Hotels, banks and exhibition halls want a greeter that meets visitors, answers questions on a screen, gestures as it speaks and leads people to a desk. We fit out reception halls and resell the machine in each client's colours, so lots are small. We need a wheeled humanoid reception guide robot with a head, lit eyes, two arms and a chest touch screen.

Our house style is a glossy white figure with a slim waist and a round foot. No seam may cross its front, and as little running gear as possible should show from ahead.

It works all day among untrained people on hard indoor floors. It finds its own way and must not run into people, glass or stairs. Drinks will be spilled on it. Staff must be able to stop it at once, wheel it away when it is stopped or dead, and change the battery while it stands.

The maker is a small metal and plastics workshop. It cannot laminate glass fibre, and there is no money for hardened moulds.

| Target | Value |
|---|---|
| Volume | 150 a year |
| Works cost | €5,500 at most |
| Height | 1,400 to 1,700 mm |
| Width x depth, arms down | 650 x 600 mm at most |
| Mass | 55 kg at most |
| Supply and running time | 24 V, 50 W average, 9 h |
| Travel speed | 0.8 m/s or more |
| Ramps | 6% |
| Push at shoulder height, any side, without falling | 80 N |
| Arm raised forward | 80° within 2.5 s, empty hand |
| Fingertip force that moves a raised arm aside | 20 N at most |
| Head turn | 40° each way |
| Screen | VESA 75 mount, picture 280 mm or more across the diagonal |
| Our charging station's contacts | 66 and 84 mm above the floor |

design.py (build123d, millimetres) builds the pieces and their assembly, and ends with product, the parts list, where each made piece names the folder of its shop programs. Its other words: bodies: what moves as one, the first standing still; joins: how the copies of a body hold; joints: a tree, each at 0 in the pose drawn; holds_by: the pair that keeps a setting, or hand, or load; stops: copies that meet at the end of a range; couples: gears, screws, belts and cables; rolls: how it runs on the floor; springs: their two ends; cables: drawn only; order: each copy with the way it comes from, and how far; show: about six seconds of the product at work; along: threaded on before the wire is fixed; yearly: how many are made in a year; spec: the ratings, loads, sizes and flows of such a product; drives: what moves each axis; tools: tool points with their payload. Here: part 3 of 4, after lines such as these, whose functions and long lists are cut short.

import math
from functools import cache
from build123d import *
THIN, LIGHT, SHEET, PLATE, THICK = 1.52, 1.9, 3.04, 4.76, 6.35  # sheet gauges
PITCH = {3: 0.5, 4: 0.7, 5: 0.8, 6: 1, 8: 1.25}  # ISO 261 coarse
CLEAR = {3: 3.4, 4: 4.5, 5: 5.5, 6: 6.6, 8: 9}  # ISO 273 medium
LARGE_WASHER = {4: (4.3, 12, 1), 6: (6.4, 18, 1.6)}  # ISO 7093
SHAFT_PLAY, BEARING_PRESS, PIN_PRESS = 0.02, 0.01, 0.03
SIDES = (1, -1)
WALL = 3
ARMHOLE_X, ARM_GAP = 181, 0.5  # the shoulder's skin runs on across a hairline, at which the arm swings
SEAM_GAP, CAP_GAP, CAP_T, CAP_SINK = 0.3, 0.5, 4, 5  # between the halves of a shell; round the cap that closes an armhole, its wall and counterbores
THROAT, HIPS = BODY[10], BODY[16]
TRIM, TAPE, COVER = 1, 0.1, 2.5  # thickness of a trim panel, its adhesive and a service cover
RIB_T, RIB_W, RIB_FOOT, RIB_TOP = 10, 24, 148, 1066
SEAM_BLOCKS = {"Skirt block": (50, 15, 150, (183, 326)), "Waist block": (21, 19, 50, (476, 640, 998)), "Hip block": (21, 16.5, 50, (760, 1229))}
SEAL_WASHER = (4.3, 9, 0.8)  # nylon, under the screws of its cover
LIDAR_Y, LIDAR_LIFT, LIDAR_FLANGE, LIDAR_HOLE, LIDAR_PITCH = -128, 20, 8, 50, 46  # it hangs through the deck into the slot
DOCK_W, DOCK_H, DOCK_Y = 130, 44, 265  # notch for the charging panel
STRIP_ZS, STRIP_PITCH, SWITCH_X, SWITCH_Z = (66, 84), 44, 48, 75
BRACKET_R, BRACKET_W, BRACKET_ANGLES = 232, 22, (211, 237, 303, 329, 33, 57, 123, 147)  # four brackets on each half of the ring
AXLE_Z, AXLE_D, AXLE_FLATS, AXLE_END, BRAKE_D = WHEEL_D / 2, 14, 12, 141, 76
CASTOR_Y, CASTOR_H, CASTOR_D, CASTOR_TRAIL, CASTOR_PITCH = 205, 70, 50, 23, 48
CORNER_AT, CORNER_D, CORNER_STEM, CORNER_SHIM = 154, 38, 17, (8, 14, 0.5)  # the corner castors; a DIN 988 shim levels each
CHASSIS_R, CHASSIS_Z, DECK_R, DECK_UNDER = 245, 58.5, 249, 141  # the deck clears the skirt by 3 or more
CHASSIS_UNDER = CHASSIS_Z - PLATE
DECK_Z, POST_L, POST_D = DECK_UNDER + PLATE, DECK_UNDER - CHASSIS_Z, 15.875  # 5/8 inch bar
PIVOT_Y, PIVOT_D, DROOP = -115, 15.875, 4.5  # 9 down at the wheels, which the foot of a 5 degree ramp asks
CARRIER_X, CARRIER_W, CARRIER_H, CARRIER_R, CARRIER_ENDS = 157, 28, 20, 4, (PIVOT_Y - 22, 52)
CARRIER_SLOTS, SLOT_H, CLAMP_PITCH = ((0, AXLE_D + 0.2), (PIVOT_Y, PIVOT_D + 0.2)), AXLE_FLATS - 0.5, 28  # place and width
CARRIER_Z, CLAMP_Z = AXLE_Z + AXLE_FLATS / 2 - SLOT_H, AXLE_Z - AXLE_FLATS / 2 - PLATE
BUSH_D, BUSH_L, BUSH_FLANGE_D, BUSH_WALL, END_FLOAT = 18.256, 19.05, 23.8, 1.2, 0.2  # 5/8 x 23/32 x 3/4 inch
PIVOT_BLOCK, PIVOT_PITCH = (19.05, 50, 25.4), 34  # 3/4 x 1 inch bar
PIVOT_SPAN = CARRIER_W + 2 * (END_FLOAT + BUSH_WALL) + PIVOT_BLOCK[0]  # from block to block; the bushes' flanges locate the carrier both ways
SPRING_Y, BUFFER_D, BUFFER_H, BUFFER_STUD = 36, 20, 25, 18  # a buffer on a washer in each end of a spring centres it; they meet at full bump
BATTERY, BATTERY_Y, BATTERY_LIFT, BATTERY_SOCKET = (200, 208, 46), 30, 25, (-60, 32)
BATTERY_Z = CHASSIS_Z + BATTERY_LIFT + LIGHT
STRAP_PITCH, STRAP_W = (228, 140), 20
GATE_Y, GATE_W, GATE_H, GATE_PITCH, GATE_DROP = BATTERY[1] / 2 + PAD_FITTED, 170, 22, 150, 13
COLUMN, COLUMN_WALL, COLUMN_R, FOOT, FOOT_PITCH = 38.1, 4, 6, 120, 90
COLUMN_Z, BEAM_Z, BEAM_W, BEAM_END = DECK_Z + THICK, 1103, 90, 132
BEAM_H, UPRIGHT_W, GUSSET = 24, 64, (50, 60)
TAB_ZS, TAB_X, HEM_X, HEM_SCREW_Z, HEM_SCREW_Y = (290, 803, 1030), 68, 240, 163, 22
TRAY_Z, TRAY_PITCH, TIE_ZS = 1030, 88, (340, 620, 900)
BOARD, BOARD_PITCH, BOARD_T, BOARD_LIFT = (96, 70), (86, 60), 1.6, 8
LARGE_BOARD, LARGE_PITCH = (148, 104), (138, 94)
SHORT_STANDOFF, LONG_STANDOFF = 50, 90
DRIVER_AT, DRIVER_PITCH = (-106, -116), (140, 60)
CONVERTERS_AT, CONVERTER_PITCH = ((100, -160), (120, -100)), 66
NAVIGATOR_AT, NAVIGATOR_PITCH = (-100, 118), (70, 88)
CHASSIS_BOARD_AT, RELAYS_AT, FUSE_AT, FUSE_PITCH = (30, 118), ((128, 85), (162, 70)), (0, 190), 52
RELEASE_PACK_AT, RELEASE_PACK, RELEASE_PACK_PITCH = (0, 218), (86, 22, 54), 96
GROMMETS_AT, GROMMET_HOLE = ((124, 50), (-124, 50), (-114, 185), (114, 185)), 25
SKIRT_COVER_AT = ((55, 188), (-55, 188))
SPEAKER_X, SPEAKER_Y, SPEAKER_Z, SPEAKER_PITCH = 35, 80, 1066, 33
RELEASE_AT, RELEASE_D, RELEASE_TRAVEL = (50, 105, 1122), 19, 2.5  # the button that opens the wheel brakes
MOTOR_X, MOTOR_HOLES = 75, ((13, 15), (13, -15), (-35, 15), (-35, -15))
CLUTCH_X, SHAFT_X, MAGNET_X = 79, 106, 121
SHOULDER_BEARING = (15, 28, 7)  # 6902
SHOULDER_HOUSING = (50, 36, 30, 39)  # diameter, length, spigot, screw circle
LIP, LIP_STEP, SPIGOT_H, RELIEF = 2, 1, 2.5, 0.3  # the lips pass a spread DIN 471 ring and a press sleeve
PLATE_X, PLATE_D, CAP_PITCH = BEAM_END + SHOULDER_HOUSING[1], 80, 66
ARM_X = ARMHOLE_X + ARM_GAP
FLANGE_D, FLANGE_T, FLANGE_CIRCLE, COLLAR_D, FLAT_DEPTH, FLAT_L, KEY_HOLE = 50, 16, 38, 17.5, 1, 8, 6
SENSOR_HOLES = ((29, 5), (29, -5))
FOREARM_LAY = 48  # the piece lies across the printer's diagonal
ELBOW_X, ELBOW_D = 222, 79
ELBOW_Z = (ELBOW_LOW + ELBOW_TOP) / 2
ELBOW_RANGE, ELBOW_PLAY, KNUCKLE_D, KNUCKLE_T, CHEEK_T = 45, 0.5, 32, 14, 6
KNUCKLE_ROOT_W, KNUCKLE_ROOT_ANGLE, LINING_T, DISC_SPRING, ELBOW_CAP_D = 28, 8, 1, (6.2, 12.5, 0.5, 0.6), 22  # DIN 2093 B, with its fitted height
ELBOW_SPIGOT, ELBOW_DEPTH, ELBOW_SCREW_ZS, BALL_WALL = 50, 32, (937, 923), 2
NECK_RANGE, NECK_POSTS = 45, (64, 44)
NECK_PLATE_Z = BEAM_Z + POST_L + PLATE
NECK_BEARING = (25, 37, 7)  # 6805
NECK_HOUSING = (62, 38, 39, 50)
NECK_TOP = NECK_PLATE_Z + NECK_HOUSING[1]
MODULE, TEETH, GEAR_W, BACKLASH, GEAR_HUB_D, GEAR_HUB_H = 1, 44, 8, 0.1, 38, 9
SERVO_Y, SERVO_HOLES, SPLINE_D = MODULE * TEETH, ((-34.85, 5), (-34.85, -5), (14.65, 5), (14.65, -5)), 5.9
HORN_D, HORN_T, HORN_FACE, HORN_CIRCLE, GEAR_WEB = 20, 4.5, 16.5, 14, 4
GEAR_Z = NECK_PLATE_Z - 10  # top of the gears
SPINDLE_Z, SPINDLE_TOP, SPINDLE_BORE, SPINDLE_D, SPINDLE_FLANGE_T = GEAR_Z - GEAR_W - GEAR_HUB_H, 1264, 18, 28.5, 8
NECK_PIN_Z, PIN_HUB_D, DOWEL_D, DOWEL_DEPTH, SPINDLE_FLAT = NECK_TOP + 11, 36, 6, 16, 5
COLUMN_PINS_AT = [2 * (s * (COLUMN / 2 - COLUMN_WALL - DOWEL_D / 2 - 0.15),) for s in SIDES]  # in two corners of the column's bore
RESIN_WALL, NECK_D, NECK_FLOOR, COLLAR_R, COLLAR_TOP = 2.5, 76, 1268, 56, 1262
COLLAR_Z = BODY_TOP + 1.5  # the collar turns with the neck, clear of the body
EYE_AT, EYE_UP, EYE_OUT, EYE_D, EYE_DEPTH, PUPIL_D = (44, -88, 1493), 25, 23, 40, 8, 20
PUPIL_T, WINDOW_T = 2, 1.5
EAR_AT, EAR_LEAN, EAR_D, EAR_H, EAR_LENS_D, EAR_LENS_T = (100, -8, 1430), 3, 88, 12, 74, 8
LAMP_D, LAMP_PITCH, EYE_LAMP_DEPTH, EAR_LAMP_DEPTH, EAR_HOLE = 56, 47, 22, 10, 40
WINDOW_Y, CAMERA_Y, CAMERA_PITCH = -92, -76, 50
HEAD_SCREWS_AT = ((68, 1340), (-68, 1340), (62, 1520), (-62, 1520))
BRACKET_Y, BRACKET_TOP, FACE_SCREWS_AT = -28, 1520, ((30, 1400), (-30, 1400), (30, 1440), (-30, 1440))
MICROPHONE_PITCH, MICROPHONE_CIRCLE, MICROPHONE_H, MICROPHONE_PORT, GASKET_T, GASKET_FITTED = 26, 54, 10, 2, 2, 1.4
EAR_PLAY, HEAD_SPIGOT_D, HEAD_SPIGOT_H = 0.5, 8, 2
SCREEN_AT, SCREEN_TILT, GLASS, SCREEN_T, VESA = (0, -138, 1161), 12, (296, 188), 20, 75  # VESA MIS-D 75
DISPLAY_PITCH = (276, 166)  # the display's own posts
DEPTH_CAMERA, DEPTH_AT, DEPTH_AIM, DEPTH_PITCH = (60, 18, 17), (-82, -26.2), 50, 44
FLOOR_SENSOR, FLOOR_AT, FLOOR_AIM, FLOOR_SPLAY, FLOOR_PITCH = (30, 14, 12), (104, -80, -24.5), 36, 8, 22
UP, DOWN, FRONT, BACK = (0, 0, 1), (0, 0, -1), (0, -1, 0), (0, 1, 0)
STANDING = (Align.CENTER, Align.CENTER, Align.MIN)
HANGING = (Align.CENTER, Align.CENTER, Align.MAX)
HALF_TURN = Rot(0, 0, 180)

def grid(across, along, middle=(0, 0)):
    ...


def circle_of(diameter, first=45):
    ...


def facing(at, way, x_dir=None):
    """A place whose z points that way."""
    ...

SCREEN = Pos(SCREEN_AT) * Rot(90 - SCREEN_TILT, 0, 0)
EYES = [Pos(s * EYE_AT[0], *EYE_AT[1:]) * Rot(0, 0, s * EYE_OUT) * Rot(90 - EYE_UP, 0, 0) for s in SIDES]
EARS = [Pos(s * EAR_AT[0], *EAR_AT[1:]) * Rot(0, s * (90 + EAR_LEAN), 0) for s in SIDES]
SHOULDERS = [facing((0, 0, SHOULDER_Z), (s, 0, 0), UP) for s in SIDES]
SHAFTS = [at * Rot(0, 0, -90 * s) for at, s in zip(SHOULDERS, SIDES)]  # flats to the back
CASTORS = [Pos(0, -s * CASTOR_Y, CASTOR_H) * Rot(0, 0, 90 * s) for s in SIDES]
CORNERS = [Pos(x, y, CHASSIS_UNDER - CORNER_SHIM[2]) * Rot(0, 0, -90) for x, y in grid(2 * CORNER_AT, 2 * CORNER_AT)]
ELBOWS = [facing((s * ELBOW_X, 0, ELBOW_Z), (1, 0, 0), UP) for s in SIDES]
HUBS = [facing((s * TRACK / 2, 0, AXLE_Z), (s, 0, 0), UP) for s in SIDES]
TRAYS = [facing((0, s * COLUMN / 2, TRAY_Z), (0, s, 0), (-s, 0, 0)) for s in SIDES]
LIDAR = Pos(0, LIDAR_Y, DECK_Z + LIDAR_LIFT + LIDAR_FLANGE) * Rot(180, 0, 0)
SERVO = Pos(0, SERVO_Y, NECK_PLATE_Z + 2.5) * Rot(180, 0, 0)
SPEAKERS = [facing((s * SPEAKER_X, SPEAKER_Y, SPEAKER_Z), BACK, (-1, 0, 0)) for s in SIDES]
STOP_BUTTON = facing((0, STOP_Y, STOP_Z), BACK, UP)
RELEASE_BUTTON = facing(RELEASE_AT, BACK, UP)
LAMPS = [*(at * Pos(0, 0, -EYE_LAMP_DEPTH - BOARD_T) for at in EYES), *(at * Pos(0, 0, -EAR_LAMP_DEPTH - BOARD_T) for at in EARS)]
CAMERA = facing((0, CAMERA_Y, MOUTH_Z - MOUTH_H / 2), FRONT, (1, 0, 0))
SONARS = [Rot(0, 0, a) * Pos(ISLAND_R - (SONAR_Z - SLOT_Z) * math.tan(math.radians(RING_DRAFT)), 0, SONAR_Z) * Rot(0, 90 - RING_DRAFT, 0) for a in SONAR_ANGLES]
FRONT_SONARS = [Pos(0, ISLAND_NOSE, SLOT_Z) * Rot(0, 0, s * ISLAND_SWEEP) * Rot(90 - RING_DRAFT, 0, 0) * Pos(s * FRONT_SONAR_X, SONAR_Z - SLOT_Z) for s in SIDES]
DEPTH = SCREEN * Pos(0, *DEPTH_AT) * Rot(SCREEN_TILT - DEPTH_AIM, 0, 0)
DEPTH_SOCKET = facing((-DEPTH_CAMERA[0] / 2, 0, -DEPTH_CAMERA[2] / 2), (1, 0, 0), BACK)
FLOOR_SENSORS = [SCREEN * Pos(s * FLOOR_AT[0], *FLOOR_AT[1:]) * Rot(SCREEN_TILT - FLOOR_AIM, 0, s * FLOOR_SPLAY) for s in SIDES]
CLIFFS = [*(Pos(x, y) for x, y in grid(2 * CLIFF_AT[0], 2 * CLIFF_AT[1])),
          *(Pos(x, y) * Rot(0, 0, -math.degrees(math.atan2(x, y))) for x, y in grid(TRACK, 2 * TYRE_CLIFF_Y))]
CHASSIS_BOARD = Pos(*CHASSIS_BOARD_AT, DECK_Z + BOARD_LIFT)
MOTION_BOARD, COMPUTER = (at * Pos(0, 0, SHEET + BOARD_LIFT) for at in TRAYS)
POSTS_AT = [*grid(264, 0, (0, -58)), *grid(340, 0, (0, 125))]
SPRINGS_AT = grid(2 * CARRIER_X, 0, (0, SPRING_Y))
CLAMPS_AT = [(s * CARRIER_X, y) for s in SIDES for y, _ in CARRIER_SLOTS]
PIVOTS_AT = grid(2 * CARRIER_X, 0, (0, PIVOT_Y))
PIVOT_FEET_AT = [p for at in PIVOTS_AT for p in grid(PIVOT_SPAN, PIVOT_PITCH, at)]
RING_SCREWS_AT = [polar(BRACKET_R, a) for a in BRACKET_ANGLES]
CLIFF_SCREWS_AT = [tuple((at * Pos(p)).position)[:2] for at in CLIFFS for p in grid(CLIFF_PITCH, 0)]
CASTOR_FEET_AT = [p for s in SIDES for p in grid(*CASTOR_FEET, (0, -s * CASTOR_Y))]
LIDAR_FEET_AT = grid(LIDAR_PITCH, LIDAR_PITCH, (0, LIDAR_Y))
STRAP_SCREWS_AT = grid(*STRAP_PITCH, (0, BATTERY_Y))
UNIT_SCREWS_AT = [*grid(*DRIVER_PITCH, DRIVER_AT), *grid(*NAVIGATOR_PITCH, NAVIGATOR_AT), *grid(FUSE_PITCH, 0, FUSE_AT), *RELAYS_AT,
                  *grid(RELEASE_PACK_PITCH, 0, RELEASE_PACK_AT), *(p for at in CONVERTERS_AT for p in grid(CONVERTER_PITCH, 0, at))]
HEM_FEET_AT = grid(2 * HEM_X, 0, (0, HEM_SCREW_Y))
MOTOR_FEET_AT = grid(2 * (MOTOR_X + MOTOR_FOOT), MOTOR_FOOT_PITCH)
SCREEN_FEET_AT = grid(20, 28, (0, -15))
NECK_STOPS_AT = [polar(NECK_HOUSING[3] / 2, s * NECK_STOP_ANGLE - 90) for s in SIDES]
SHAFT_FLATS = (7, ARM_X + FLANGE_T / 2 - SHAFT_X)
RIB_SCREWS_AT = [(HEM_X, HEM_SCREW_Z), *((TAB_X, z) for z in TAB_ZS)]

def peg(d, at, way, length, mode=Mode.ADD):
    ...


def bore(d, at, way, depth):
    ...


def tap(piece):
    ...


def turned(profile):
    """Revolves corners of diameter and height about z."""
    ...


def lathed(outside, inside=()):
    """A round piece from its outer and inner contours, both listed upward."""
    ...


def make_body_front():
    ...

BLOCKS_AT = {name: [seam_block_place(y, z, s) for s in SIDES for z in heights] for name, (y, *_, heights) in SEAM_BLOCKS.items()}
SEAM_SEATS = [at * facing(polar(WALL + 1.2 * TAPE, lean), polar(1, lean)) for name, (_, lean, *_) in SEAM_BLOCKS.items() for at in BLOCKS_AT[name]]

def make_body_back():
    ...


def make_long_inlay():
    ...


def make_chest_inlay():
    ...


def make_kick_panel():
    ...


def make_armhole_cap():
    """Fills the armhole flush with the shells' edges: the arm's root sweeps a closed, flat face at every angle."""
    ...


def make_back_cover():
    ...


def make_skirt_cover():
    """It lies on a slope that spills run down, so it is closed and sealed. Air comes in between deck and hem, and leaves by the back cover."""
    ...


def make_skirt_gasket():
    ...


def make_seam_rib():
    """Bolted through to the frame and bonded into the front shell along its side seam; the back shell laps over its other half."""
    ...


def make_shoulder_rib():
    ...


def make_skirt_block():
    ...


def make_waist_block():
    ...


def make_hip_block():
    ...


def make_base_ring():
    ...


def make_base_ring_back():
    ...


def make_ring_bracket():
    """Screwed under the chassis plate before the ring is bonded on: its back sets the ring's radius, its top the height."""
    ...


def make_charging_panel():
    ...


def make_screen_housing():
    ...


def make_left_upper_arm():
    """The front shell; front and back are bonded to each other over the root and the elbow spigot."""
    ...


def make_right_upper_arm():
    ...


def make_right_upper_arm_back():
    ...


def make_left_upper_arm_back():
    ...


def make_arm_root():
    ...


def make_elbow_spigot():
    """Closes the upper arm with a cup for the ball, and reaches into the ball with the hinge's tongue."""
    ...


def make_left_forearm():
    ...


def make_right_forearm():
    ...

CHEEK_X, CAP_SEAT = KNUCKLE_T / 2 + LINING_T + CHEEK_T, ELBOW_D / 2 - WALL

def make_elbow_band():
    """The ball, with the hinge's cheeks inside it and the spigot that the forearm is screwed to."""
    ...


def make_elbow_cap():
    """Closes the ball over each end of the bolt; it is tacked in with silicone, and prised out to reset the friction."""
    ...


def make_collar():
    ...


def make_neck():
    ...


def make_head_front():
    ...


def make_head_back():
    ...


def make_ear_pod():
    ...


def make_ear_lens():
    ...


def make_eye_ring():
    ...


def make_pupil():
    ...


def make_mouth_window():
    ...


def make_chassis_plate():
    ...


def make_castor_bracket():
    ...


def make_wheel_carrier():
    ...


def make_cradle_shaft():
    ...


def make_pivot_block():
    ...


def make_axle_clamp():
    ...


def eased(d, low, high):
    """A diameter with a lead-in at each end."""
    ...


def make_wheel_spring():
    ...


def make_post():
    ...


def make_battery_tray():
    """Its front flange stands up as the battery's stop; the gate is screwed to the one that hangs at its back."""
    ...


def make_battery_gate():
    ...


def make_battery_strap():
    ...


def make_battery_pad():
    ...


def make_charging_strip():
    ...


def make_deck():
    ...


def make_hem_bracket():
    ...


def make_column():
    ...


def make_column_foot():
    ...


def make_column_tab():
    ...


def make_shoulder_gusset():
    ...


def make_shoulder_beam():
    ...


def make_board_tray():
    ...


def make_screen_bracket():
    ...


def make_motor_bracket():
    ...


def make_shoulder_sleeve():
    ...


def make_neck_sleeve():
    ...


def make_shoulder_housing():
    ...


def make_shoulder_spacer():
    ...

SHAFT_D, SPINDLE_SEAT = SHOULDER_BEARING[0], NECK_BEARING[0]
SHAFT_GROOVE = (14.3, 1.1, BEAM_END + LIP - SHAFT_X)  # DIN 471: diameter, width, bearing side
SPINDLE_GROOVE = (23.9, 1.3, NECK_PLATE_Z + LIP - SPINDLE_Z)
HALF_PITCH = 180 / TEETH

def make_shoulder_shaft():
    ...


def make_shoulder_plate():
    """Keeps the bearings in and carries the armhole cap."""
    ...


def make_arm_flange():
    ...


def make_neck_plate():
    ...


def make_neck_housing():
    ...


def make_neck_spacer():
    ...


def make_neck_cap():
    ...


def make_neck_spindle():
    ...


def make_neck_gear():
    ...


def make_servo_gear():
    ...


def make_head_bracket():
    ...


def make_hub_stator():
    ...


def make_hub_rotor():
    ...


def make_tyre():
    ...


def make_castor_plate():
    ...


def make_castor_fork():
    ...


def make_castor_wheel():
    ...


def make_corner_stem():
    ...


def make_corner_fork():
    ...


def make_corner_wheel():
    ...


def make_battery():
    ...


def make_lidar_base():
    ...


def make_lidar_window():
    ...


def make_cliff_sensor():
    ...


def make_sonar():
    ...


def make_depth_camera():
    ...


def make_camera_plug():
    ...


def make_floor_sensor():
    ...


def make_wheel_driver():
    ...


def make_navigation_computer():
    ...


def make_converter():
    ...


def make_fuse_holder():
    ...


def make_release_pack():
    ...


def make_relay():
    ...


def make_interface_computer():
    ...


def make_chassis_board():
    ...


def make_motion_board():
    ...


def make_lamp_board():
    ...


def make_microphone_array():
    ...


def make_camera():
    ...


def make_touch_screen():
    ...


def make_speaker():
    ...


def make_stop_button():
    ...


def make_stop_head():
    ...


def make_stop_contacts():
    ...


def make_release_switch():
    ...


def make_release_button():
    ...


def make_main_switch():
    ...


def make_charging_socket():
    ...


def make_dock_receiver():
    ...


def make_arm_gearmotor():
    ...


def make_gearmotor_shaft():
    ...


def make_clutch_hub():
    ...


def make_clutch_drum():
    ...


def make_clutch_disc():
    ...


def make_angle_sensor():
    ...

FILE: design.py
def make_neck_servo():
    with BuildPart() as case:
        with BuildSketch(Plane.XY.offset(10)):
            with Locations((-10.1, 0)):
                RectangleRounded(40.4, 20, 1)
        extrude(amount=-36.7)
        with Locations((-10.1, 0, 0)):
            Box(54.5, 20, 2.5, align=STANDING)
        with Locations(*SERVO_HOLES):
            Hole(2.2)
        peg(13, (0, 0, 10), UP, 1.6)
        bore(SPLINE_D + 0.1, (0, 0, 11.6), DOWN, 6)
    return case.part


def make_servo_output():
    with BuildPart() as output:
        lathed([(SPLINE_D, 5.6), (SPLINE_D, HORN_FACE - HORN_T), (HORN_D, HORN_FACE - HORN_T), (HORN_D, HORN_FACE)])
        tap("Servo output")
    return output.part


# Standard parts

def make_ring(inside, outside, high):
    with BuildPart() as ring:
        Cylinder(outside / 2, high, align=STANDING)
        Hole(inside / 2)
    return ring.part


def make_carrier_bush():
    with BuildPart() as bush:
        lathed([*eased(BUSH_D + PIN_PRESS, BUSH_WALL - BUSH_L, 0)[:2], (BUSH_D + PIN_PRESS, 0), (BUSH_FLANGE_D, 0), (BUSH_FLANGE_D, BUSH_WALL)])
        Hole(PIVOT_D / 2 + SHAFT_PLAY)
    return bush.part

def make_buffer():
    with BuildPart() as buffer:
        lathed([(5, -BUFFER_STUD), (6, 0.7 - BUFFER_STUD), (6, 0), (BUFFER_D, 0), (BUFFER_D, 2), (BUFFER_D - 4, BUFFER_H)])
    return buffer.part


def make_elbow_spring():
    """Three disc springs in series, as fitted."""
    inside, outside, t, high = DISC_SPRING
    with BuildPart() as stack:
        turned([(outside, 0), (outside, t), (inside + 1, high), (outside, 2 * high - t), (outside, 2 * high + t),
                (inside, 3 * high), (inside, 3 * high - t), (outside - 1, 2 * high), (inside, high + t), (inside, high - t)])
    return stack.part


def make_dowel(d, length):
    with BuildPart() as dowel:
        lathed(eased(d, 0, length))
    return dowel.part


def make_pin(d, length):
    with BuildPart() as pin:
        Cylinder(d / 2, length, align=STANDING)
    return pin.part


def hexagon(across, z, high, mode=Mode.ADD):
    with BuildSketch(Plane.XY.offset(z)) as flats:
        RegularPolygon(across / 2, 6, major_radius=False)
    extrude(flats.sketch, high, mode=mode)


HEADS = {"ISO4762": {3: (5.5, 3, 2.5), 4: (7, 4, 3), 5: (8.5, 5, 4), 6: (10, 6, 5)},
         "ISO7380": {3: (5.7, 1.65, 2), 4: (7.6, 2.2, 2.5), 5: (9.5, 2.75, 3), 6: (10.5, 3.3, 4)},
         "ISO4026": {4: (0, 0, 2), 5: (0, 0, 2.5)}}  # head diameter, head height, key


@cache
def make_screw(name):
    kind, size = name.split()
    d, length = map(float, size.lstrip("M").split("x"))
    with BuildPart() as screw:
        if kind == "TAPPING":
            lathed([(0.2 * d, -length), (d, 0.8 * d - length), (d, 0), (1.9 * d, 0), (1.9 * d, 0.48 * d), (1.25 * d, 0.83 * d)])
            with Locations((0, 0, 0.83 * d)), PolarLocations(0, 2, angular_range=180):
                Box(d, 0.7, 1.3, align=HANGING, mode=Mode.SUBTRACT)
        else:
            across, high, key = HEADS[kind][d]
            head = {"ISO4762": [(across, 0), (across, 0.9 * high), (0.9 * across, high)], "ISO4026": [],
                    "ISO7380": [(across, 0), (across, 0.2 * high), (0.78 * across, 0.66 * high), (0.48 * across, high)]}[kind]
            lathed([(0.77 * d, -length), (d, 0.12 * d - length), (d, 0), *head])
            hexagon(key, high, -0.55 * (high or d), Mode.SUBTRACT)
    return screw.part


def make_nut(d, across, high, locking_ring=0):
    with BuildPart() as nut:
        hexagon(across, 0, high)
        Cylinder(0.45 * across, high + locking_ring, align=STANDING)
        Hole(d / 2)
    return nut.part


def make_insert(d, length):
    with BuildPart() as insert:
        Cylinder((d + 1) / 2, length, align=HANGING)
        Hole(d / 2)
    return insert.part


def make_standoff(d, length):
    with BuildPart() as standoff:
        hexagon({3: 5.5, 4: 7}[d], 0, length)
        peg(d, (0, 0, 0), DOWN, 2 * d)
        bore(d, (0, 0, length), DOWN, min(length - 2, 10))
    return standoff.part


def make_circlip(groove, outside, lug):
    d, width, _ = groove
    with BuildPart() as clip:
        with BuildSketch():
            Circle(outside / 2)
            with Locations((d / 2 + lug / 2 - 0.5, 0)):
                RectangleRounded(lug + 1, 2 * lug, 1.4)
            Circle(d / 2 + lug, mode=Mode.INTERSECT)
            Circle(d / 2, mode=Mode.SUBTRACT)
            Rectangle(d, 1, align=(Align.MIN, Align.CENTER), mode=Mode.SUBTRACT)
        extrude(amount=0.1 - width)
    return clip.part


def make_grommet():
    with BuildPart() as grommet:
        turned([(19, -2), (GROMMET_HOLE, -2), (27.5, 0), (GROMMET_HOLE, 0), (GROMMET_HOLE, PLATE), (31, PLATE), (31, PLATE + 2), (19, PLATE + 2)])
    return grommet.part


def make_cable_tie():
    with BuildPart() as tie:
        with BuildSketch():
            RectangleRounded(COLUMN + 17, COLUMN + 2.4, 6)
            RectangleRounded(COLUMN + 14.6, COLUMN, 4.8, mode=Mode.SUBTRACT)
            with Locations((0, COLUMN / 2 + 3)):
                Rectangle(8, 5)
        extrude(amount=4.8)
    return tie.part


# Places of the pieces that repeat; where there are two sides, the left or front copies come first

FLIP = Rot(180, 0, 0)


def standing(places, z):
    return [Pos(x, y, z) for x, y in places]


def hanging(places, z):
    return [Pos(x, y, z) * FLIP for x, y in places]


def from_behind(places, y):
    return [facing((x, y, z), BACK, (1, 0, 0)) for x, z in places]


def on(frames, places):
    return [frame * place for frame in frames for place in places]


def along(frames, *heights):
    return on(frames, [Pos(0, 0, z) for z in heights])


def radial(r, z):
    return [facing((r, 0, z), (1, 0, 0))]


def bearing_heights(start, housing, bearing):
    return start + LIP, start + housing[1] - bearing[2]


BOARD_HOLES = on([CHASSIS_BOARD], standing(grid(*LARGE_PITCH), 0)) + on([MOTION_BOARD, COMPUTER], standing(grid(*BOARD_PITCH), 0))
BATTERY_BAY = Pos(0, BATTERY_Y, BATTERY_Z)
STRAPS = on([BATTERY_BAY], standing(grid(0, STRAP_PITCH[1]), 0))
STUDS_AT = [p for z in STRIP_ZS for p in grid(STRIP_PITCH, 0, (0, z))]
TRAY_SCREWS_AT = grid(0, TRAY_PITCH, (0, TRAY_Z))
SHOULDER_BEARINGS = along(SHOULDERS, *bearing_heights(BEAM_END, SHOULDER_HOUSING, SHOULDER_BEARING))
NECK_BEARINGS = along([Pos()], *bearing_heights(NECK_PLATE_Z, NECK_HOUSING, NECK_BEARING))
BACK_SCREW_SEATS = [facing((0, depth + TAPE / 2, z), BACK) for z, _, depth in (THROAT, HIPS)]
RIB_NUT_SEATS = on(from_behind([(s * x, z) for s in SIDES for x, z in RIB_SCREWS_AT], -RIB_T / 2), [FLIP])
ELBOW_SEATS = on(ELBOWS, hanging([(0, 0)], -CHEEK_X))
PIVOT_SIDES = on(standing(PIVOTS_AT, 0), [Pos(), HALF_TURN])
BUFFER_SEATS = standing(SPRINGS_AT, CARRIER_Z + CARRIER_H) + hanging(SPRINGS_AT, DECK_UNDER)

# Screws in the running gear and the drives, and all set screws, go in with medium-strength threadlocker
SCREWS = {
    "Castor screw": ("ISO7380 M6x14", on(CASTORS, hanging(grid(CASTOR_PITCH, CASTOR_PITCH), -2))),
    "Castor bracket screw": ("ISO7380 M5x8", hanging(CASTOR_FEET_AT, CHASSIS_UNDER - SHEET)),
    "Axle clamp screw": ("ISO7380 M5x16", hanging([p for at in CLAMPS_AT for p in grid(0, CLAMP_PITCH, at)], CLAMP_Z)),
    "Pivot screw": ("ISO4762 M5x30", standing(PIVOT_FEET_AT, CHASSIS_Z + PIVOT_BLOCK[2])),
    "Post screw": ("ISO7380 M6x16", hanging(POSTS_AT, CHASSIS_UNDER) + standing(POSTS_AT, DECK_Z)),
    "Strap screw": ("ISO7380 M4x10", standing(STRAP_SCREWS_AT, BATTERY_Z + THIN)),
    "Gate screw": ("ISO7380 M4x6", on([BATTERY_BAY], from_behind(grid(GATE_PITCH, 0, (0, -GATE_DROP)), GATE_Y + LIGHT))),
    "Cliff screw": ("ISO7380 M3x6", standing(CLIFF_SCREWS_AT, CHASSIS_Z + 2)),
    "Lidar screw": ("ISO4762 M3x12", standing(LIDAR_FEET_AT, LIDAR.position.Z)),
    "Ring screw": ("ISO7380 M4x8", hanging(RING_SCREWS_AT, CHASSIS_UNDER - LIGHT)),
    "Unit screw": ("ISO7380 M4x6", standing(UNIT_SCREWS_AT, DECK_Z + 2)),
    "Hem screw": ("ISO7380 M4x6", standing(HEM_FEET_AT, DECK_Z + LIGHT)),
    "Board screw": ("ISO7380 M3x6", along(BOARD_HOLES, BOARD_T)),
    "Column bolt": ("ISO4762 M5x12", standing(grid(FOOT_PITCH, FOOT_PITCH), COLUMN_Z)),
    "Sensor screw": ("ISO7380 M3x6", on(SHOULDERS, hanging(SENSOR_HOLES, BEAM_END - PLATE - 3))),
    "Motor screw": ("ISO7380 M4x8", on(SHOULDERS, standing(MOTOR_HOLES, MOTOR_X + SHEET))),
    "Motor bracket screw": ("ISO4762 M5x8", standing(MOTOR_FEET_AT, BEAM_Z + SHEET)),
    "Hub set screw": ("ISO4026 M4x8", on(SHOULDERS, radial(3 + 8, CLUTCH_X + 6))),
    "Drum set screw": ("ISO4026 M4x8", on(SHAFTS, radial(SHAFT_D / 2 - FLAT_DEPTH + 8, SHAFT_X + SHAFT_FLATS[0]))),
    "Shoulder housing screw": ("ISO4762 M4x45", on(SHOULDERS, standing(circle_of(SHOULDER_HOUSING[3]), PLATE_X + SHEET))),
    "Armhole screw": ("ISO7380 M4x8", on(SHOULDERS, standing(grid(CAP_PITCH, 0), ARMHOLE_X - CAP_SINK))),
    "Flange screw": ("ISO7380 M5x25", on(SHAFTS, hanging(circle_of(FLANGE_CIRCLE), ARM_X))),
    "Flange set screw": ("ISO4026 M5x16", on(SHAFTS, radial(SHAFT_D / 2 - FLAT_DEPTH + 16, SHAFT_X + SHAFT_FLATS[1]))),
    "Elbow screw": ("ISO7380 M4x12", from_behind([(s * ELBOW_X, z) for s in SIDES for z in ELBOW_SCREW_ZS], ELBOW_SPIGOT / 2 + 5)),
    "Elbow bolt": ("ISO4762 M6x40", along(ELBOW_SEATS, LARGE_WASHER[6][2] + 3 * DISC_SPRING[3])),
    "Screen bracket screw": ("ISO4762 M5x10", standing(SCREEN_FEET_AT, BEAM_Z + PLATE)),
    "Screen screw": ("ISO7380 M4x8", on([SCREEN], standing(grid(VESA, VESA), WALL - SCREEN_T))),
    "Display screw": ("ISO7380 M3x8", on([SCREEN], hanging(grid(*DISPLAY_PITCH), -SCREEN_T))),
    "Depth camera screw": ("ISO7380 M3x8", on([DEPTH], standing(grid(DEPTH_PITCH, 0), WALL))),
    "Floor sensor screw": ("ISO7380 M3x8", on(FLOOR_SENSORS, standing(grid(FLOOR_PITCH, 0), WALL))),
    "Neck post screw": ("ISO7380 M6x16", hanging(grid(*NECK_POSTS), BEAM_Z - PLATE) + standing(grid(*NECK_POSTS), NECK_PLATE_Z)),
    "Neck housing screw": ("ISO4762 M4x45", standing(circle_of(NECK_HOUSING[3], 0), NECK_TOP + SHEET)),
    "Gear set screw": ("ISO4026 M4x8", radial(SPINDLE_SEAT / 2 - FLAT_DEPTH + 8, SPINDLE_Z + GEAR_HUB_H / 2)),
    "Servo screw": ("ISO7380 M4x8", on([SERVO], hanging(SERVO_HOLES, 0))),
    "Servo gear screw": ("ISO7380 M3x8", on([SERVO], standing(circle_of(HORN_CIRCLE), HORN_FACE + GEAR_WEB))),
    "Tray screw": ("ISO7380 M4x8", on(TRAYS[1:], standing(grid(0, TRAY_PITCH), SHEET))),
    "Rib screw": ("ISO7380 M4x20", from_behind([(s * TAB_X, z) for s in SIDES for z in TAB_ZS], RIB_T / 2 + SHEET)
                  + from_behind(grid(2 * HEM_X, 0, (0, HEM_SCREW_Z)), RIB_T / 2 + LIGHT)),
    "Back screw": ("ISO7380 M4x10", along(BACK_SCREW_SEATS, LARGE_WASHER[4][2])),
    "Seam screw": ("TAPPING 3.9x16", along(SEAM_SEATS, LARGE_WASHER[4][2])),
    "Back cover screw": ("ISO7380 M4x10", from_behind(TRAY_SCREWS_AT, COLUMN / 2 + SHEET + SHORT_STANDOFF + WALL)),
    "Skirt cover screw": ("ISO7380 M4x10", standing(SKIRT_COVER_AT, DECK_Z + LONG_STANDOFF + WALL + SEAL_WASHER[2])),
    "Speaker screw": ("TAPPING 2.9x9.5", on(SPEAKERS, hanging(grid(SPEAKER_PITCH, SPEAKER_PITCH), -1.5))),
    "Head bracket screw": ("ISO4762 M4x16", standing(circle_of(FLANGE_CIRCLE), NECK_FLOOR + PLATE)),
    "Microphone screw": ("ISO7380 M3x8", standing(grid(0, MICROPHONE_PITCH), BRACKET_TOP + 2 + BOARD_T)),
    "Lamp screw": ("TAPPING 2.9x9.5", on(LAMPS, hanging(grid(LAMP_PITCH, 0), 0))),
    "Camera screw": ("TAPPING 2.9x9.5", on([CAMERA], hanging(grid(CAMERA_PITCH, 0), -BOARD_T))),
    "Face screw": ("ISO7380 M3x10", from_behind(FACE_SCREWS_AT, BRACKET_Y + PLATE)),
    "Head screw": ("ISO7380 M3x8", from_behind(HEAD_SCREWS_AT, 5)),
}

AT = {
    "Castor bracket": standing(grid(0, -2 * CASTOR_Y), CASTOR_H),
    **dict.fromkeys(("Castor plate", "Castor fork", "Castor wheel"), CASTORS),
    "Castor nut": on(CASTORS, standing(grid(CASTOR_PITCH, CASTOR_PITCH), SHEET)),
    **dict.fromkeys(("Corner stem", "Corner fork", "Corner wheel", "Corner shim"), CORNERS),
    "Corner nut": along(CORNERS, CORNER_SHIM[2] + PLATE),
    **dict.fromkeys(("Hub stator", "Hub rotor", "Tyre"), HUBS),
    "Wheel carrier": standing(grid(2 * CARRIER_X, 0), CARRIER_Z),
    "Axle clamp": standing(CLAMPS_AT, CLAMP_Z),
    "Cradle shaft": [facing((x, y, AXLE_Z), (1, 0, 0), UP) for x, y in PIVOTS_AT],
    "Pivot block": on(PIVOT_SIDES, [Pos(-PIVOT_SPAN / 2, 0, CHASSIS_Z)]),
    "Carrier bush": on(PIVOT_SIDES, radial((PIVOT_BLOCK[0] - PIVOT_SPAN) / 2, AXLE_Z)),
    "Wheel spring": standing(SPRINGS_AT, CARRIER_Z + CARRIER_H),
    "Buffer washer": BUFFER_SEATS,
    "Buffer": along(BUFFER_SEATS, LARGE_WASHER[6][2]),
    "Post": standing(POSTS_AT, CHASSIS_Z) + standing(grid(*NECK_POSTS), BEAM_Z),
    "Battery standoff": standing(STRAP_SCREWS_AT, CHASSIS_Z),
    "Battery strap": STRAPS,
    "Battery pad": on(STRAPS, [Pos(0, 0, BATTERY[2]) * Rot(0, 0, 90), *(facing((x, 0, BATTERY[2] / 2), (x, 0, 0), BACK) for x, _ in grid(BATTERY[0], 0))])
    + on([BATTERY_BAY], [facing((0, -y, GATE_H - STRAP_W / 2), (0, -y, 0), UP) for _, y in grid(0, BATTERY[1])]),
    "Cliff sensor": along(CLIFFS, CHASSIS_Z),
    "Floor sensor": FLOOR_SENSORS,
    "Relay": standing(RELAYS_AT, DECK_Z),
    "Sonar": SONARS + FRONT_SONARS,
    "Lidar standoff": standing(LIDAR_FEET_AT, DECK_Z),
    "Ring bracket": [Rot(0, 0, a) for a in BRACKET_ANGLES],
    "Charging strip": from_behind([(0, z) for z in STRIP_ZS], DOCK_Y),
    "Strip stud": on(from_behind(STUDS_AT, DOCK_Y + THIN), [FLIP]),
    "Strip nut": on(from_behind(STUDS_AT, DOCK_Y - WALL), [FLIP]),
    "Grommet": [*standing(GROMMETS_AT, DECK_UNDER), SCREEN * Pos(0, 0, -SCREEN_T - PLATE)],
    "Hem bracket": standing(grid(2 * HEM_X, 0), DECK_Z),
    "Board standoff": along(BOARD_HOLES, -BOARD_LIFT),
    "Short standoff": from_behind(TRAY_SCREWS_AT, COLUMN / 2 + SHEET) + on([Pos(), HALF_TURN], from_behind([(0, THROAT[0])], COLUMN / 2)),
    "Long standoff": standing(SKIRT_COVER_AT, DECK_Z) + on([Pos(), HALF_TURN], from_behind([(0, HIPS[0])], COLUMN / 2)),
    "Column pin": standing(COLUMN_PINS_AT, DECK_Z) + hanging(COLUMN_PINS_AT, BEAM_Z),
    "Column tab": [facing((s * COLUMN / 2, RIB_T / 2, z), BACK, (s, 0, 0)) for s in SIDES for z in TAB_ZS],
    "Shoulder gusset": on([Pos(), HALF_TURN], [facing((-BEAM_END, y, BEAM_Z), FRONT, (1, 0, 0)) for y in (UPRIGHT_W / 2 + SHEET, -UPRIGHT_W / 2)]),
    "Cable tie": along([Pos()], *TIE_ZS),
    "Board tray": TRAYS,
    **dict.fromkeys(("Seam rib", "Shoulder rib"), [facing((0, s * RIB_T / 2, 0), (0, -s, 0), (s, 0, 0)) for s in SIDES]),
    "Rib washer": RIB_NUT_SEATS,
    "Rib nut": along(RIB_NUT_SEATS, LARGE_WASHER[4][2]),
    **BLOCKS_AT,
    "Back washer": BACK_SCREW_SEATS + SEAM_SEATS,
    "Seal washer": standing(SKIRT_COVER_AT, DECK_Z + LONG_STANDOFF + WALL),
    "Motor bracket": [turn * Pos(MOTOR_X, 0, BEAM_Z) for turn in (Pos(), HALF_TURN)],
    **dict.fromkeys(("Arm gearmotor", "Gearmotor shaft"), along(SHOULDERS, MOTOR_X)),
    **dict.fromkeys(("Clutch hub", "Clutch disc"), along(SHOULDERS, CLUTCH_X)),
    "Clutch drum": along(SHAFTS, CLUTCH_X),
    "Angle sensor": along(SHOULDERS, BEAM_END - PLATE),
    "Sensor magnet": along(SHAFTS, MAGNET_X),
    "Shoulder housing": along(SHOULDERS, BEAM_END),
    **dict.fromkeys(("Shoulder bearing outer", "Shoulder bearing inner"), SHOULDER_BEARINGS),
    **dict.fromkeys(("Shoulder spacer", "Shoulder sleeve"), along(SHOULDERS, BEAM_END + LIP + SHOULDER_BEARING[2])),
    "Shoulder shaft": along(SHAFTS, SHAFT_X),
    "Shoulder circlip": along(SHAFTS, BEAM_END + LIP),
    "Shoulder plate": along(SHOULDERS, PLATE_X),
    **dict.fromkeys(("Armhole cap", "Arm root", "Elbow spigot"), [Pos(), HALF_TURN]),
    "Arm flange": along(SHAFTS, ARM_X),
    "Flange insert": on(SHAFTS, hanging(circle_of(FLANGE_CIRCLE), ARM_X + FLANGE_T)),
    "Elbow band": standing(grid(2 * ELBOW_X, 0), ELBOW_Z),
    "Friction washer": along(ELBOWS, KNUCKLE_T / 2, -KNUCKLE_T / 2 - LINING_T),
    "Elbow washer": ELBOW_SEATS,
    "Elbow spring": along(ELBOW_SEATS, LARGE_WASHER[6][2]),
    "Elbow nut": along(ELBOWS, CHEEK_X),
    "Elbow cap": along(on(ELBOWS, [Pos(), FLIP]), CAP_SEAT),
    "Elbow insert": from_behind([(s * ELBOW_X, z) for s in SIDES for z in ELBOW_SCREW_ZS], ELBOW_SPIGOT / 2 - 0.4),
    **dict.fromkeys(("Neck bearing outer", "Neck bearing inner"), NECK_BEARINGS),
    "Neck stop pin": standing(NECK_STOPS_AT, NECK_TOP - DOWEL_DEPTH + 1),
    "Speaker": SPEAKERS,
    "Microphone gasket": standing(circle_of(MICROPHONE_CIRCLE), BRACKET_TOP + MICROPHONE_H),
    "Head insert": from_behind(FACE_SCREWS_AT, BRACKET_Y) + from_behind(HEAD_SCREWS_AT, HEAD_SPIGOT_H),
    "Eye ring": along(EYES, -EYE_DEPTH),
    "Pupil": along(EYES, -EYE_DEPTH - PUPIL_T),
    "Lamp board": LAMPS,
    "Ear pod": EARS,
    "Ear lens": along(EARS, EAR_H - 2),
    **{name: places for name, (_, places) in SCREWS.items()},
}


def copies(name, piece):
    return [place * piece for place in AT[name]]


def screws(name):
    return copies(name, make_screw(SCREWS[name][0]))


if __name__ == "__main__":
    assembly = Compound(children=[
        Pos(0, 0, CHASSIS_UNDER) * make_chassis_plate(),  # Chassis plate-1
        BATTERY_BAY * make_battery_tray(),  # Battery tray-1
        BATTERY_BAY * make_battery(),  # Battery-1
        BATTERY_BAY * facing((0, GATE_Y, 0), BACK, (-1, 0, 0)) * make_battery_gate(),  # Battery gate-1
        LIDAR * make_lidar_base(),  # Lidar base-1
        LIDAR * make_lidar_window(),  # Lidar window-1
        make_base_ring(),  # Base ring-1
        make_base_ring_back(),  # Base ring back-1
        make_charging_panel(),  # Charging panel-1
        facing((SWITCH_X, DOCK_Y, SWITCH_Z), BACK, UP) * make_main_switch(),  # Main switch-1
        facing((-SWITCH_X, DOCK_Y, SWITCH_Z), BACK) * make_charging_socket(),  # Charging socket-1
        facing((-SWITCH_X, DOCK_Y - WALL, SWITCH_Z), FRONT) * make_nut(12, 14, 2),  # Socket nut-1
        facing((0, DOCK_Y, SWITCH_Z), BACK) * make_dock_receiver(),  # Dock receiver-1
        Pos(0, 0, DECK_UNDER) * make_deck(),  # Deck-1
        Pos(*DRIVER_AT, DECK_Z) * make_wheel_driver(),  # Wheel driver-1
        Pos(*NAVIGATOR_AT, DECK_Z) * make_navigation_computer(),  # Navigation computer-1
        Pos(*CONVERTERS_AT[0], DECK_Z) * make_converter(),  # Converter 12 V-1
        Pos(*CONVERTERS_AT[1], DECK_Z) * make_converter(),  # Converter 5 V-1
        Pos(*FUSE_AT, DECK_Z) * make_fuse_holder(),  # Fuse holder-1
        Pos(*RELEASE_PACK_AT, DECK_Z) * make_release_pack(),  # Release pack-1
        CHASSIS_BOARD * make_chassis_board(),  # Chassis board-1
        Pos(0, 0, DECK_Z) * make_column_foot(),  # Column foot-1
        Pos(0, 0, COLUMN_Z) * make_column(),  # Column-1
        Pos(0, 0, BEAM_Z) * make_shoulder_beam(),  # Shoulder beam-1
        MOTION_BOARD * make_motion_board(),  # Motion board-1
        COMPUTER * make_interface_computer(),  # Interface computer-1
        make_screen_bracket(),  # Screen bracket-1
        SCREEN * make_screen_housing(),  # Screen housing-1
        SCREEN * make_touch_screen(),  # Touch screen-1
        DEPTH * make_depth_camera(),  # Depth camera-1
        DEPTH * DEPTH_SOCKET * make_camera_plug(),  # Camera plug-1
        make_body_front(),  # Body front-1
        HALF_TURN * make_body_back(),  # Body back-1
        make_long_inlay(),  # Long inlay-1
        make_chest_inlay(),  # Chest inlay-1
        make_kick_panel(),  # Kick panel-1
        HALF_TURN * make_back_cover(),  # Back cover-1
        HALF_TURN * make_skirt_cover(),  # Skirt cover-1
        HALF_TURN * make_skirt_gasket(),  # Skirt gasket-1
        STOP_BUTTON * make_stop_button(),  # Stop button-1
        STOP_BUTTON * make_stop_head(),  # Stop head-1
        STOP_BUTTON * Pos(0, 0, -WALL - 6) * make_ring(22, 29, 6),  # Stop ring nut-1
        STOP_BUTTON * make_stop_contacts(),  # Stop contacts-1
        RELEASE_BUTTON * make_release_switch(),  # Release switch-1
        RELEASE_BUTTON * make_release_button(),  # Release button-1
        RELEASE_BUTTON * Pos(0, 0, -WALL - 3) * make_nut(RELEASE_D, 22, 3),  # Release nut-1
        make_left_upper_arm(),  # Left upper arm-1
        make_right_upper_arm(),  # Right upper arm-1
        HALF_TURN * make_left_upper_arm_back(),  # Left upper arm back-1
        HALF_TURN * make_right_upper_arm_back(),  # Right upper arm back-1
        Rot(-FOREARM_LAY, 0, 0) * make_left_forearm(),  # Left forearm-1
        Rot(-FOREARM_LAY, 0, 0) * make_right_forearm(),  # Right forearm-1
        Pos(0, 0, NECK_PLATE_Z - PLATE) * make_neck_plate(),  # Neck plate-1
        Pos(0, 0, NECK_PLATE_Z) * make_neck_housing(),  # Neck housing-1
        Pos(0, 0, NECK_PLATE_Z + LIP + NECK_BEARING[2]) * make_neck_spacer(),  # Neck spacer-1
        Pos(0, 0, NECK_PLATE_Z + LIP + NECK_BEARING[2]) * make_neck_sleeve(),  # Neck sleeve-1
        Pos(0, 0, NECK_TOP) * make_neck_cap(),  # Neck cap-1
        Pos(0, 0, SPINDLE_Z) * make_neck_spindle(),  # Neck spindle-1
        facing((0, -SPINDLE_BORE / 2, NECK_PIN_Z), FRONT) * make_pin(DOWEL_D, 20),  # Spindle pin-1
        Pos(0, 0, NECK_PLATE_Z + LIP) * make_circlip(SPINDLE_GROOVE, 29, 4.4),  # Neck circlip-1
        Pos(0, 0, SPINDLE_Z) * make_neck_gear(),  # Neck gear-1
        SERVO * make_neck_servo(),  # Neck servo-1
        SERVO * make_servo_output(),  # Servo output-1
        Pos(0, SERVO_Y, GEAR_Z - GEAR_W) * Rot(0, 0, HALF_PITCH) * make_servo_gear(),  # Servo gear-1

        Pos(0, 0, COLLAR_Z) * make_collar(),  # Collar-1
        Pos(0, 0, SPINDLE_TOP) * make_neck(),  # Neck-1
        Pos(0, 0, NECK_FLOOR) * make_head_bracket(),  # Head bracket-1
        Pos(0, 0, BRACKET_TOP) * make_microphone_array(),  # Microphone array-1
        make_head_front(),  # Head front-1
        make_head_back(),  # Head back-1
        CAMERA * Pos(0, 0, CAMERA_Y - WINDOW_Y - WINDOW_T) * make_mouth_window(),  # Mouth window-1
        CAMERA * make_camera(),  # Camera-1
        *copies("Castor bracket", make_castor_bracket()),  # Castor bracket
        *copies("Castor plate", make_castor_plate()),  # Castor plate
        *copies("Castor fork", make_castor_fork()),  # Castor fork
        *copies("Castor wheel", make_castor_wheel()),  # Castor wheel
        *copies("Castor nut", make_nut(6, 10, 5.2, 1.8)),  # Castor nut
        *copies("Corner stem", make_corner_stem()),  # Corner stem
        *copies("Corner fork", make_corner_fork()),  # Corner fork
        *copies("Corner wheel", make_corner_wheel()),  # Corner wheel
        *copies("Corner shim", make_ring(*CORNER_SHIM)),  # Corner shim
        *copies("Corner nut", make_nut(8, 13, 6.8, 2.4)),  # Corner nut
        *copies("Hub stator", make_hub_stator()),  # Hub stator
        *copies("Hub rotor", make_hub_rotor()),  # Hub rotor
        *copies("Tyre", make_tyre()),  # Tyre
        *copies("Wheel carrier", make_wheel_carrier()),  # Wheel carrier
        *copies("Cradle shaft", make_cradle_shaft()),  # Cradle shaft
        *copies("Axle clamp", make_axle_clamp()),  # Axle clamp
        *copies("Pivot block", make_pivot_block()),  # Pivot block
        *copies("Carrier bush", make_carrier_bush()),  # Carrier bush
        *copies("Wheel spring", make_wheel_spring()),  # Wheel spring
        *copies("Buffer", make_buffer()),  # Buffer
        *copies("Buffer washer", make_ring(*LARGE_WASHER[6])),  # Buffer washer
        *copies("Post", make_post()),  # Post
        *copies("Battery strap", make_battery_strap()),  # Battery strap
        *copies("Battery pad", make_battery_pad()),  # Battery pad
        *copies("Battery standoff", make_standoff(4, BATTERY_LIFT)),  # Battery standoff
        *copies("Cliff sensor", make_cliff_sensor()),  # Cliff sensor
        *copies("Floor sensor", make_floor_sensor()),  # Floor sensor
        *copies("Relay", make_relay()),  # Relay
        *copies("Sonar", make_sonar()),  # Sonar
        *copies("Lidar standoff", make_standoff(3, LIDAR_LIFT)),  # Lidar standoff
        *copies("Ring bracket", make_ring_bracket()),  # Ring bracket
        *copies("Charging strip", make_charging_strip()),  # Charging strip
        *copies("Strip stud", make_pin(3, 10)),  # Strip stud
        *copies("Strip nut", make_nut(3, 5.5, 2.4)),  # Strip nut
        *copies("Grommet", make_grommet()),  # Grommet
        *copies("Hem bracket", make_hem_bracket()),  # Hem bracket
        *copies("Board standoff", make_standoff(3, BOARD_LIFT)),  # Board standoff
        *copies("Short standoff", make_standoff(4, SHORT_STANDOFF)),  # Short standoff
        *copies("Long standoff", make_standoff(4, LONG_STANDOFF)),  # Long standoff
        *copies("Column tab", make_column_tab()),  # Column tab
        *copies("Column pin", make_dowel(DOWEL_D, 12)),  # Column pin
        *copies("Shoulder gusset", make_shoulder_gusset()),  # Shoulder gusset
        *copies("Cable tie", make_cable_tie()),  # Cable tie
        *copies("Board tray", make_board_tray()),  # Board tray
        *copies("Seam rib", make_seam_rib()),  # Seam rib
        *copies("Rib washer", make_ring(*LARGE_WASHER[4])),  # Rib washer
        *copies("Rib nut", make_nut(4, 7, 3.2, 1.8)),  # Rib nut
        *copies("Shoulder rib", make_shoulder_rib()),  # Shoulder rib
        *copies("Skirt block", make_skirt_block()),  # Skirt block
        *copies("Waist block", make_waist_block()),  # Waist block
        *copies("Hip block", make_hip_block()),  # Hip block
        *copies("Back washer", make_ring(*LARGE_WASHER[4])),  # Back washer
        *copies("Seal washer", make_ring(*SEAL_WASHER)),  # Seal washer
        *copies("Motor bracket", make_motor_bracket()),  # Motor bracket
        *copies("Arm gearmotor", make_arm_gearmotor()),  # Arm gearmotor
        *copies("Gearmotor shaft", make_gearmotor_shaft()),  # Gearmotor shaft
        *copies("Clutch hub", make_clutch_hub()),  # Clutch hub
        *copies("Clutch disc", make_clutch_disc()),  # Clutch disc
        *copies("Clutch drum", make_clutch_drum()),  # Clutch drum
        *copies("Angle sensor", make_angle_sensor()),  # Angle sensor
        *copies("Sensor magnet", make_ring(SHAFT_D + 0.05, 22, 4)),  # Sensor magnet
        *copies("Shoulder housing", make_shoulder_housing()),  # Shoulder housing
        *copies("Shoulder bearing outer", make_ring(19.3, *SHOULDER_BEARING[1:])),  # Shoulder bearing outer
        *copies("Shoulder bearing inner", make_ring(SHAFT_D, 19.2, SHOULDER_BEARING[2])),  # Shoulder bearing inner
        *copies("Shoulder spacer", make_shoulder_spacer()),  # Shoulder spacer
        *copies("Shoulder sleeve", make_shoulder_sleeve()),  # Shoulder sleeve
        *copies("Shoulder shaft", make_shoulder_shaft()),  # Shoulder shaft
        *copies("Shoulder circlip", make_circlip(SHAFT_GROOVE, 18.5, 3.6)),  # Shoulder circlip
        *copies("Shoulder plate", make_shoulder_plate()),  # Shoulder plate
        *copies("Armhole cap", make_armhole_cap()),  # Armhole cap
        *copies("Arm flange", make_arm_flange()),  # Arm flange
        *copies("Arm root", make_arm_root()),  # Arm root
        *copies("Elbow spigot", make_elbow_spigot()),  # Elbow spigot
        *copies("Flange insert", make_insert(5, 10)),  # Flange insert
        *copies("Elbow band", make_elbow_band()),  # Elbow band
        *copies("Friction washer", make_ring(CLEAR[6], KNUCKLE_D - 2, LINING_T)),  # Friction washer
        *copies("Elbow washer", make_ring(*LARGE_WASHER[6])),  # Elbow washer
        *copies("Elbow spring", make_elbow_spring()),  # Elbow spring
        *copies("Elbow nut", make_nut(6, 10, 5.2, 1.8)),  # Elbow nut
        *copies("Elbow cap", make_elbow_cap()),  # Elbow cap
        *copies("Elbow insert", make_insert(4, 8)),  # Elbow insert
        *copies("Neck bearing outer", make_ring(28.9, *NECK_BEARING[1:])),  # Neck bearing outer
        *copies("Neck bearing inner", make_ring(SPINDLE_SEAT, 28.8, NECK_BEARING[2])),  # Neck bearing inner
        *copies("Neck stop pin", make_pin(DOWEL_D, 30)),  # Neck stop pin
        *copies("Speaker", make_speaker()),  # Speaker
        *copies("Microphone gasket", make_ring(MICROPHONE_PORT + 0.5, 6, GASKET_T)),  # Microphone gasket
        *copies("Head insert", make_insert(3, 6)),  # Head insert
        *copies("Eye ring", make_eye_ring()),  # Eye ring
        *copies("Pupil", make_pupil()),  # Pupil
        *copies("Lamp board", make_lamp_board()),  # Lamp board
        *copies("Ear pod", make_ear_pod()),  # Ear pod
        *copies("Ear lens", make_ear_lens()),  # Ear lens
        *screws("Castor screw"),  # Castor screw
        *screws("Castor bracket screw"),  # Castor bracket screw
        *screws("Axle clamp screw"),  # Axle clamp screw
        *screws("Pivot screw"),  # Pivot screw
        *screws("Post screw"),  # Post screw
        *screws("Strap screw"),  # Strap screw
        *screws("Gate screw"),  # Gate screw
        *screws("Cliff screw"),  # Cliff screw
        *screws("Lidar screw"),  # Lidar screw
        *screws("Ring screw"),  # Ring screw
        *screws("Unit screw"),  # Unit screw
        *screws("Hem screw"),  # Hem screw
        *screws("Board screw"),  # Board screw
        *screws("Column bolt"),  # Column bolt
        *screws("Sensor screw"),  # Sensor screw
        *screws("Motor screw"),  # Motor screw
        *screws("Motor bracket screw"),  # Motor bracket screw
        *screws("Hub set screw"),  # Hub set screw
        *screws("Drum set screw"),  # Drum set screw
        *screws("Shoulder housing screw"),  # Shoulder housing screw
        *screws("Armhole screw"),  # Armhole screw
        *screws("Flange screw"),  # Flange screw
        *screws("Flange set screw"),  # Flange set screw
        *screws("Elbow screw"),  # Elbow screw
        *screws("Elbow bolt"),  # Elbow bolt
        *screws("Screen bracket screw"),  # Screen bracket screw
        *screws("Screen screw"),  # Screen screw
        *screws("Display screw"),  # Display screw
        *screws("Depth camera screw"),  # Depth camera screw
        *screws("Floor sensor screw"),  # Floor sensor screw
        *screws("Neck post screw"),  # Neck post screw
        *screws("Neck housing screw"),  # Neck housing screw
        *screws("Gear set screw"),  # Gear set screw
        *screws("Servo screw"),  # Servo screw
        *screws("Servo gear screw"),  # Servo gear screw
        *screws("Tray screw"),  # Tray screw
        *screws("Rib screw"),  # Rib screw
        *screws("Back screw"),  # Back screw
        *screws("Seam screw"),  # Seam screw
        *screws("Back cover screw"),  # Back cover screw
        *screws("Skirt cover screw"),  # Skirt cover screw
        *screws("Speaker screw"),  # Speaker screw
        *screws("Head bracket screw"),  # Head bracket screw
        *screws("Microphone screw"),  # Microphone screw
        *screws("Lamp screw"),  # Lamp screw
        *screws("Camera screw"),  # Camera screw
        *screws("Face screw"),  # Face screw
        *screws("Head screw"),  # Head screw
    ])


# The product

def every(*names):
    return [f"{name}-{k + 1}" for name in names for k in range(len(AT.get(name, [0])))]


def share(k, *names, of=2):
    """The k-th equal share of the copies of each name."""
    return [copy for all_ in map(every, names) for copy in all_[k * len(all_) // of:(k + 1) * len(all_) // of]]


def made(material, finish, *names):
    return {name: {"folder": name.lower().replace(" ", "_"), "material": material, "finish": finish} for name in names}


def bought(what, material, finish, grams, **more):
    return {"bought": what, "material": material, "finish": finish, "grams": grams, **more}


def thread(d, at, way, depth, male=False, pitch=None):
    return {"male": male, "d": d, "pitch": pitch or PITCH[d], "from": list(at), "to": list(Vector(at) + Vector(way) * depth)}


def standoff(d, length, grams):
    threads = [thread(d, (0, 0, 0), DOWN, 2 * d, male=True), thread(d, (0, 0, length), DOWN, min(length - 2, 10))]
    return bought(f"male-female hexagon standoff M{d} x {length} + {2 * d}, brass", "brass", "brass", grams, threads=threads)


WHITE, SILVER = "#f4f3f1 paint", "#adadb2 paint"
HUB_MOTOR = "5.5 inch brushless hub motor wheel 24 V 100 W with 1024-line encoder and spring-applied 3 N m brake, 3 N m rated, 8 N m peak"
CASTOR = "swivel castor, top plate 60 x 60, 50 x 23 rubber, 40 kg"
CORNER_CASTOR = "swivel castor, stem M8 x 17, 38 x 17 rubber, 53 high, 25 kg"
RELEASE = "panel push button 19 mm, momentary, raised, 1 NO + 1 NC, 5 A"
SCANNER = "lidar scanner 905 nm, 25 m, 5 V 2.5 W, USB"
GEARMOTOR = "self-locking worm gear motor 5840-31ZY, 24 V, 10 rpm, 3.5 N m, 8 mm D shaft"
CLUTCH = "friction slip coupling with Oldham disc 30 x 40, bores 8 and 15, set to 6 N m"
NECK_SERVO = "digital servo DS3218, standard case, 180 deg, 1.7 N m at 6 V, with a 25T aluminium disc horn"
STOP = "emergency stop button 22 mm, 40 mm head, twist release"
ENCODER = "off-axis magnetic absolute encoder, ring bore 15, 12 bit, 5 V"

PIECES = {
    **made("ABS", WHITE, "Body front", "Body back", "Base ring", "Base ring back",
           "Left upper arm", "Right upper arm", "Left upper arm back", "Right upper arm back"),
    **made("ABS", SILVER, "Long inlay"),
    **made("ABS", "white plastic", "Seam rib", "Shoulder rib", *SEAM_BLOCKS),
    **made("resin", WHITE, "Head front", "Head back", "Ear pod", "Left forearm", "Right forearm", "Screen housing", "Skirt cover", "Charging panel"),
    **made("PA12", WHITE, "Neck", "Arm root", "Elbow spigot", "Armhole cap", "Back cover"),
    **made("PA12", SILVER, "Elbow band", "Elbow cap"),
    **made("resin", SILVER, "Chest inlay"),
    **made("resin", "#54575e paint", "Kick panel", "Collar"),
    **made("acrylic", "#fffff2 plastic", "Eye ring", "Ear lens"),  # opal
    **made("acrylic", "#16160f plastic", "Pupil", "Mouth window"),  # smoked
    **made("mild steel S235", "black paint", "Chassis plate", "Column", "Column foot", "Column tab", "Shoulder beam", "Shoulder gusset"),
    **made("mild steel S235", WHITE, "Deck"),
    **made("mild steel S235", "zinc steel", "Axle clamp", "Screen bracket", "Neck plate", "Head bracket"),
    **made("steel DC01", "zinc steel", "Castor bracket", "Battery tray", "Battery strap", "Hem bracket", "Board tray",
           "Motor bracket", "Neck cap", "Shoulder plate", "Battery gate", "Ring bracket"),
    **made("aluminium 6061-T6", "aluminium", "Wheel carrier", "Post", "Shoulder housing", "Shoulder spacer", "Arm flange",
           "Neck housing", "Neck spacer", "Neck spindle", "Neck gear", "Pivot block", "Shoulder sleeve", "Neck sleeve"),
    **made("hardened shaft steel", "steel", "Cradle shaft"),
    **made("steel C45", "blackened steel", "Shoulder shaft"),
    **made("spring steel", "blackened steel", "Wheel spring"),
    **made("acetal (POM)", "white plastic", "Servo gear"),
    **made("brass C260", "nickel", "Charging strip"),
    **made("FR4", "green plastic", "Chassis board", "Motion board"),
    **made("FR4", "white plastic", "Lamp board"),
    "Hub stator": bought(HUB_MOTOR, "steel", "steel", 1450),
    "Hub rotor": bought(HUB_MOTOR, "aluminium", "black paint", 780),
    "Tyre": bought(HUB_MOTOR, "rubber", "black rubber", 170),
    "Castor plate": bought(CASTOR, "zinc steel", "black paint", 86),
    "Castor fork": bought(CASTOR, "zinc steel", "black paint", 93),
    "Castor wheel": bought(CASTOR, "rubber", "black rubber", 38),
    "Corner stem": bought(CORNER_CASTOR, "zinc steel", "black paint", 28, threads=[thread(8, (0, 0, 0), UP, CORNER_STEM, male=True)]),
    "Corner fork": bought(CORNER_CASTOR, "zinc steel", "black paint", 41),
    "Corner wheel": bought(CORNER_CASTOR, "rubber", "black rubber", 17),
    "Corner shim": bought("shim ring DIN 988 8 x 14 x 0.5", "steel", "steel", 0.4),
    "Battery": bought("lithium battery pack 24 V 20 Ah with protection board (BMS) and thermistor", "PVC", "#1f62c4 plastic", 3800),
    "Lidar base": bought(SCANNER, "ABS", "#d9d9d9 plastic", 85),
    "Lidar window": bought(SCANNER, "PC", "black plastic", 30),
    "Wheel driver": bought("two-channel hub motor servo driver 24 V, 15 A rated and 30 A peak a channel, CAN", "aluminium", "black paint", 430),
    "Navigation computer": bought("fanless navigation computer 12 V 10 W with nine-axis inertial sensor", "aluminium", "dark grey paint", 450),
    "Converter 12 V": bought("DC converter 24 V to 12 V 5 A", "aluminium", "aluminium", 140),
    "Converter 5 V": bought("DC converter 24 V to 5 V 5 A", "aluminium", "aluminium", 140),
    "Fuse holder": bought("sealed fuse holder IP67 with cap, sealed plugs and 20 A blade fuse", "PA6", "black plastic", 30),
    "Relay": bought("power relay, 24 V coil, 40 A, with mounting tab", "PA6", "black plastic", 38),
    "Release pack": bought("closed battery box with three 9 V alkaline blocks in series and a 1 A resettable fuse, 27 V", "ABS", "black plastic", 170),
    "Release switch": bought(RELEASE, "stainless steel 304", "stainless steel", 22, threads=[thread(RELEASE_D, (0, 0, 0), DOWN, 16, True, 1)]),
    "Release button": bought(RELEASE, "stainless steel 304", "stainless steel", 4),
    "Release nut": bought("panel nut M19 x 1", "brass", "nickel", 4, threads=[thread(RELEASE_D, (0, 0, 0), UP, 3, pitch=1)]),
    "Interface computer": bought("Android computer board 12 V 6 W, 4 GB, Wi-Fi, with 2 x 3 W amplifier", "FR4", "#1b4f8a plastic", 110),
    "Touch screen": bought("12.5 inch open-frame capacitive touch display 1920 x 1080, 12 V 6 W", "glass", "#0b0a08 plastic", 620),
    "Speaker": bought("1.5 inch square-frame loudspeaker, 4 ohm, 3 W", "zinc steel", "dark grey paint", 45),
    "Microphone array": bought("USB four-microphone array board 5 V 1 W", "FR4", "black plastic", 20),
    "Camera": bought("USB camera module, 2 megapixels and time-of-flight depth, 0.2 to 4 m, 70 x 55 deg, 5 V 2 W", "FR4", "black plastic", 14),
    "Depth camera": bought("USB stereo depth camera, 0.3 to 3 m, 90 x 65 deg, 5 V 2 W", "aluminium", "dark grey paint", 35),
    "Camera plug": bought("USB-C plug, moulded on its 3.5 mm cable, 3 A", "PVC", "black plastic", 3),
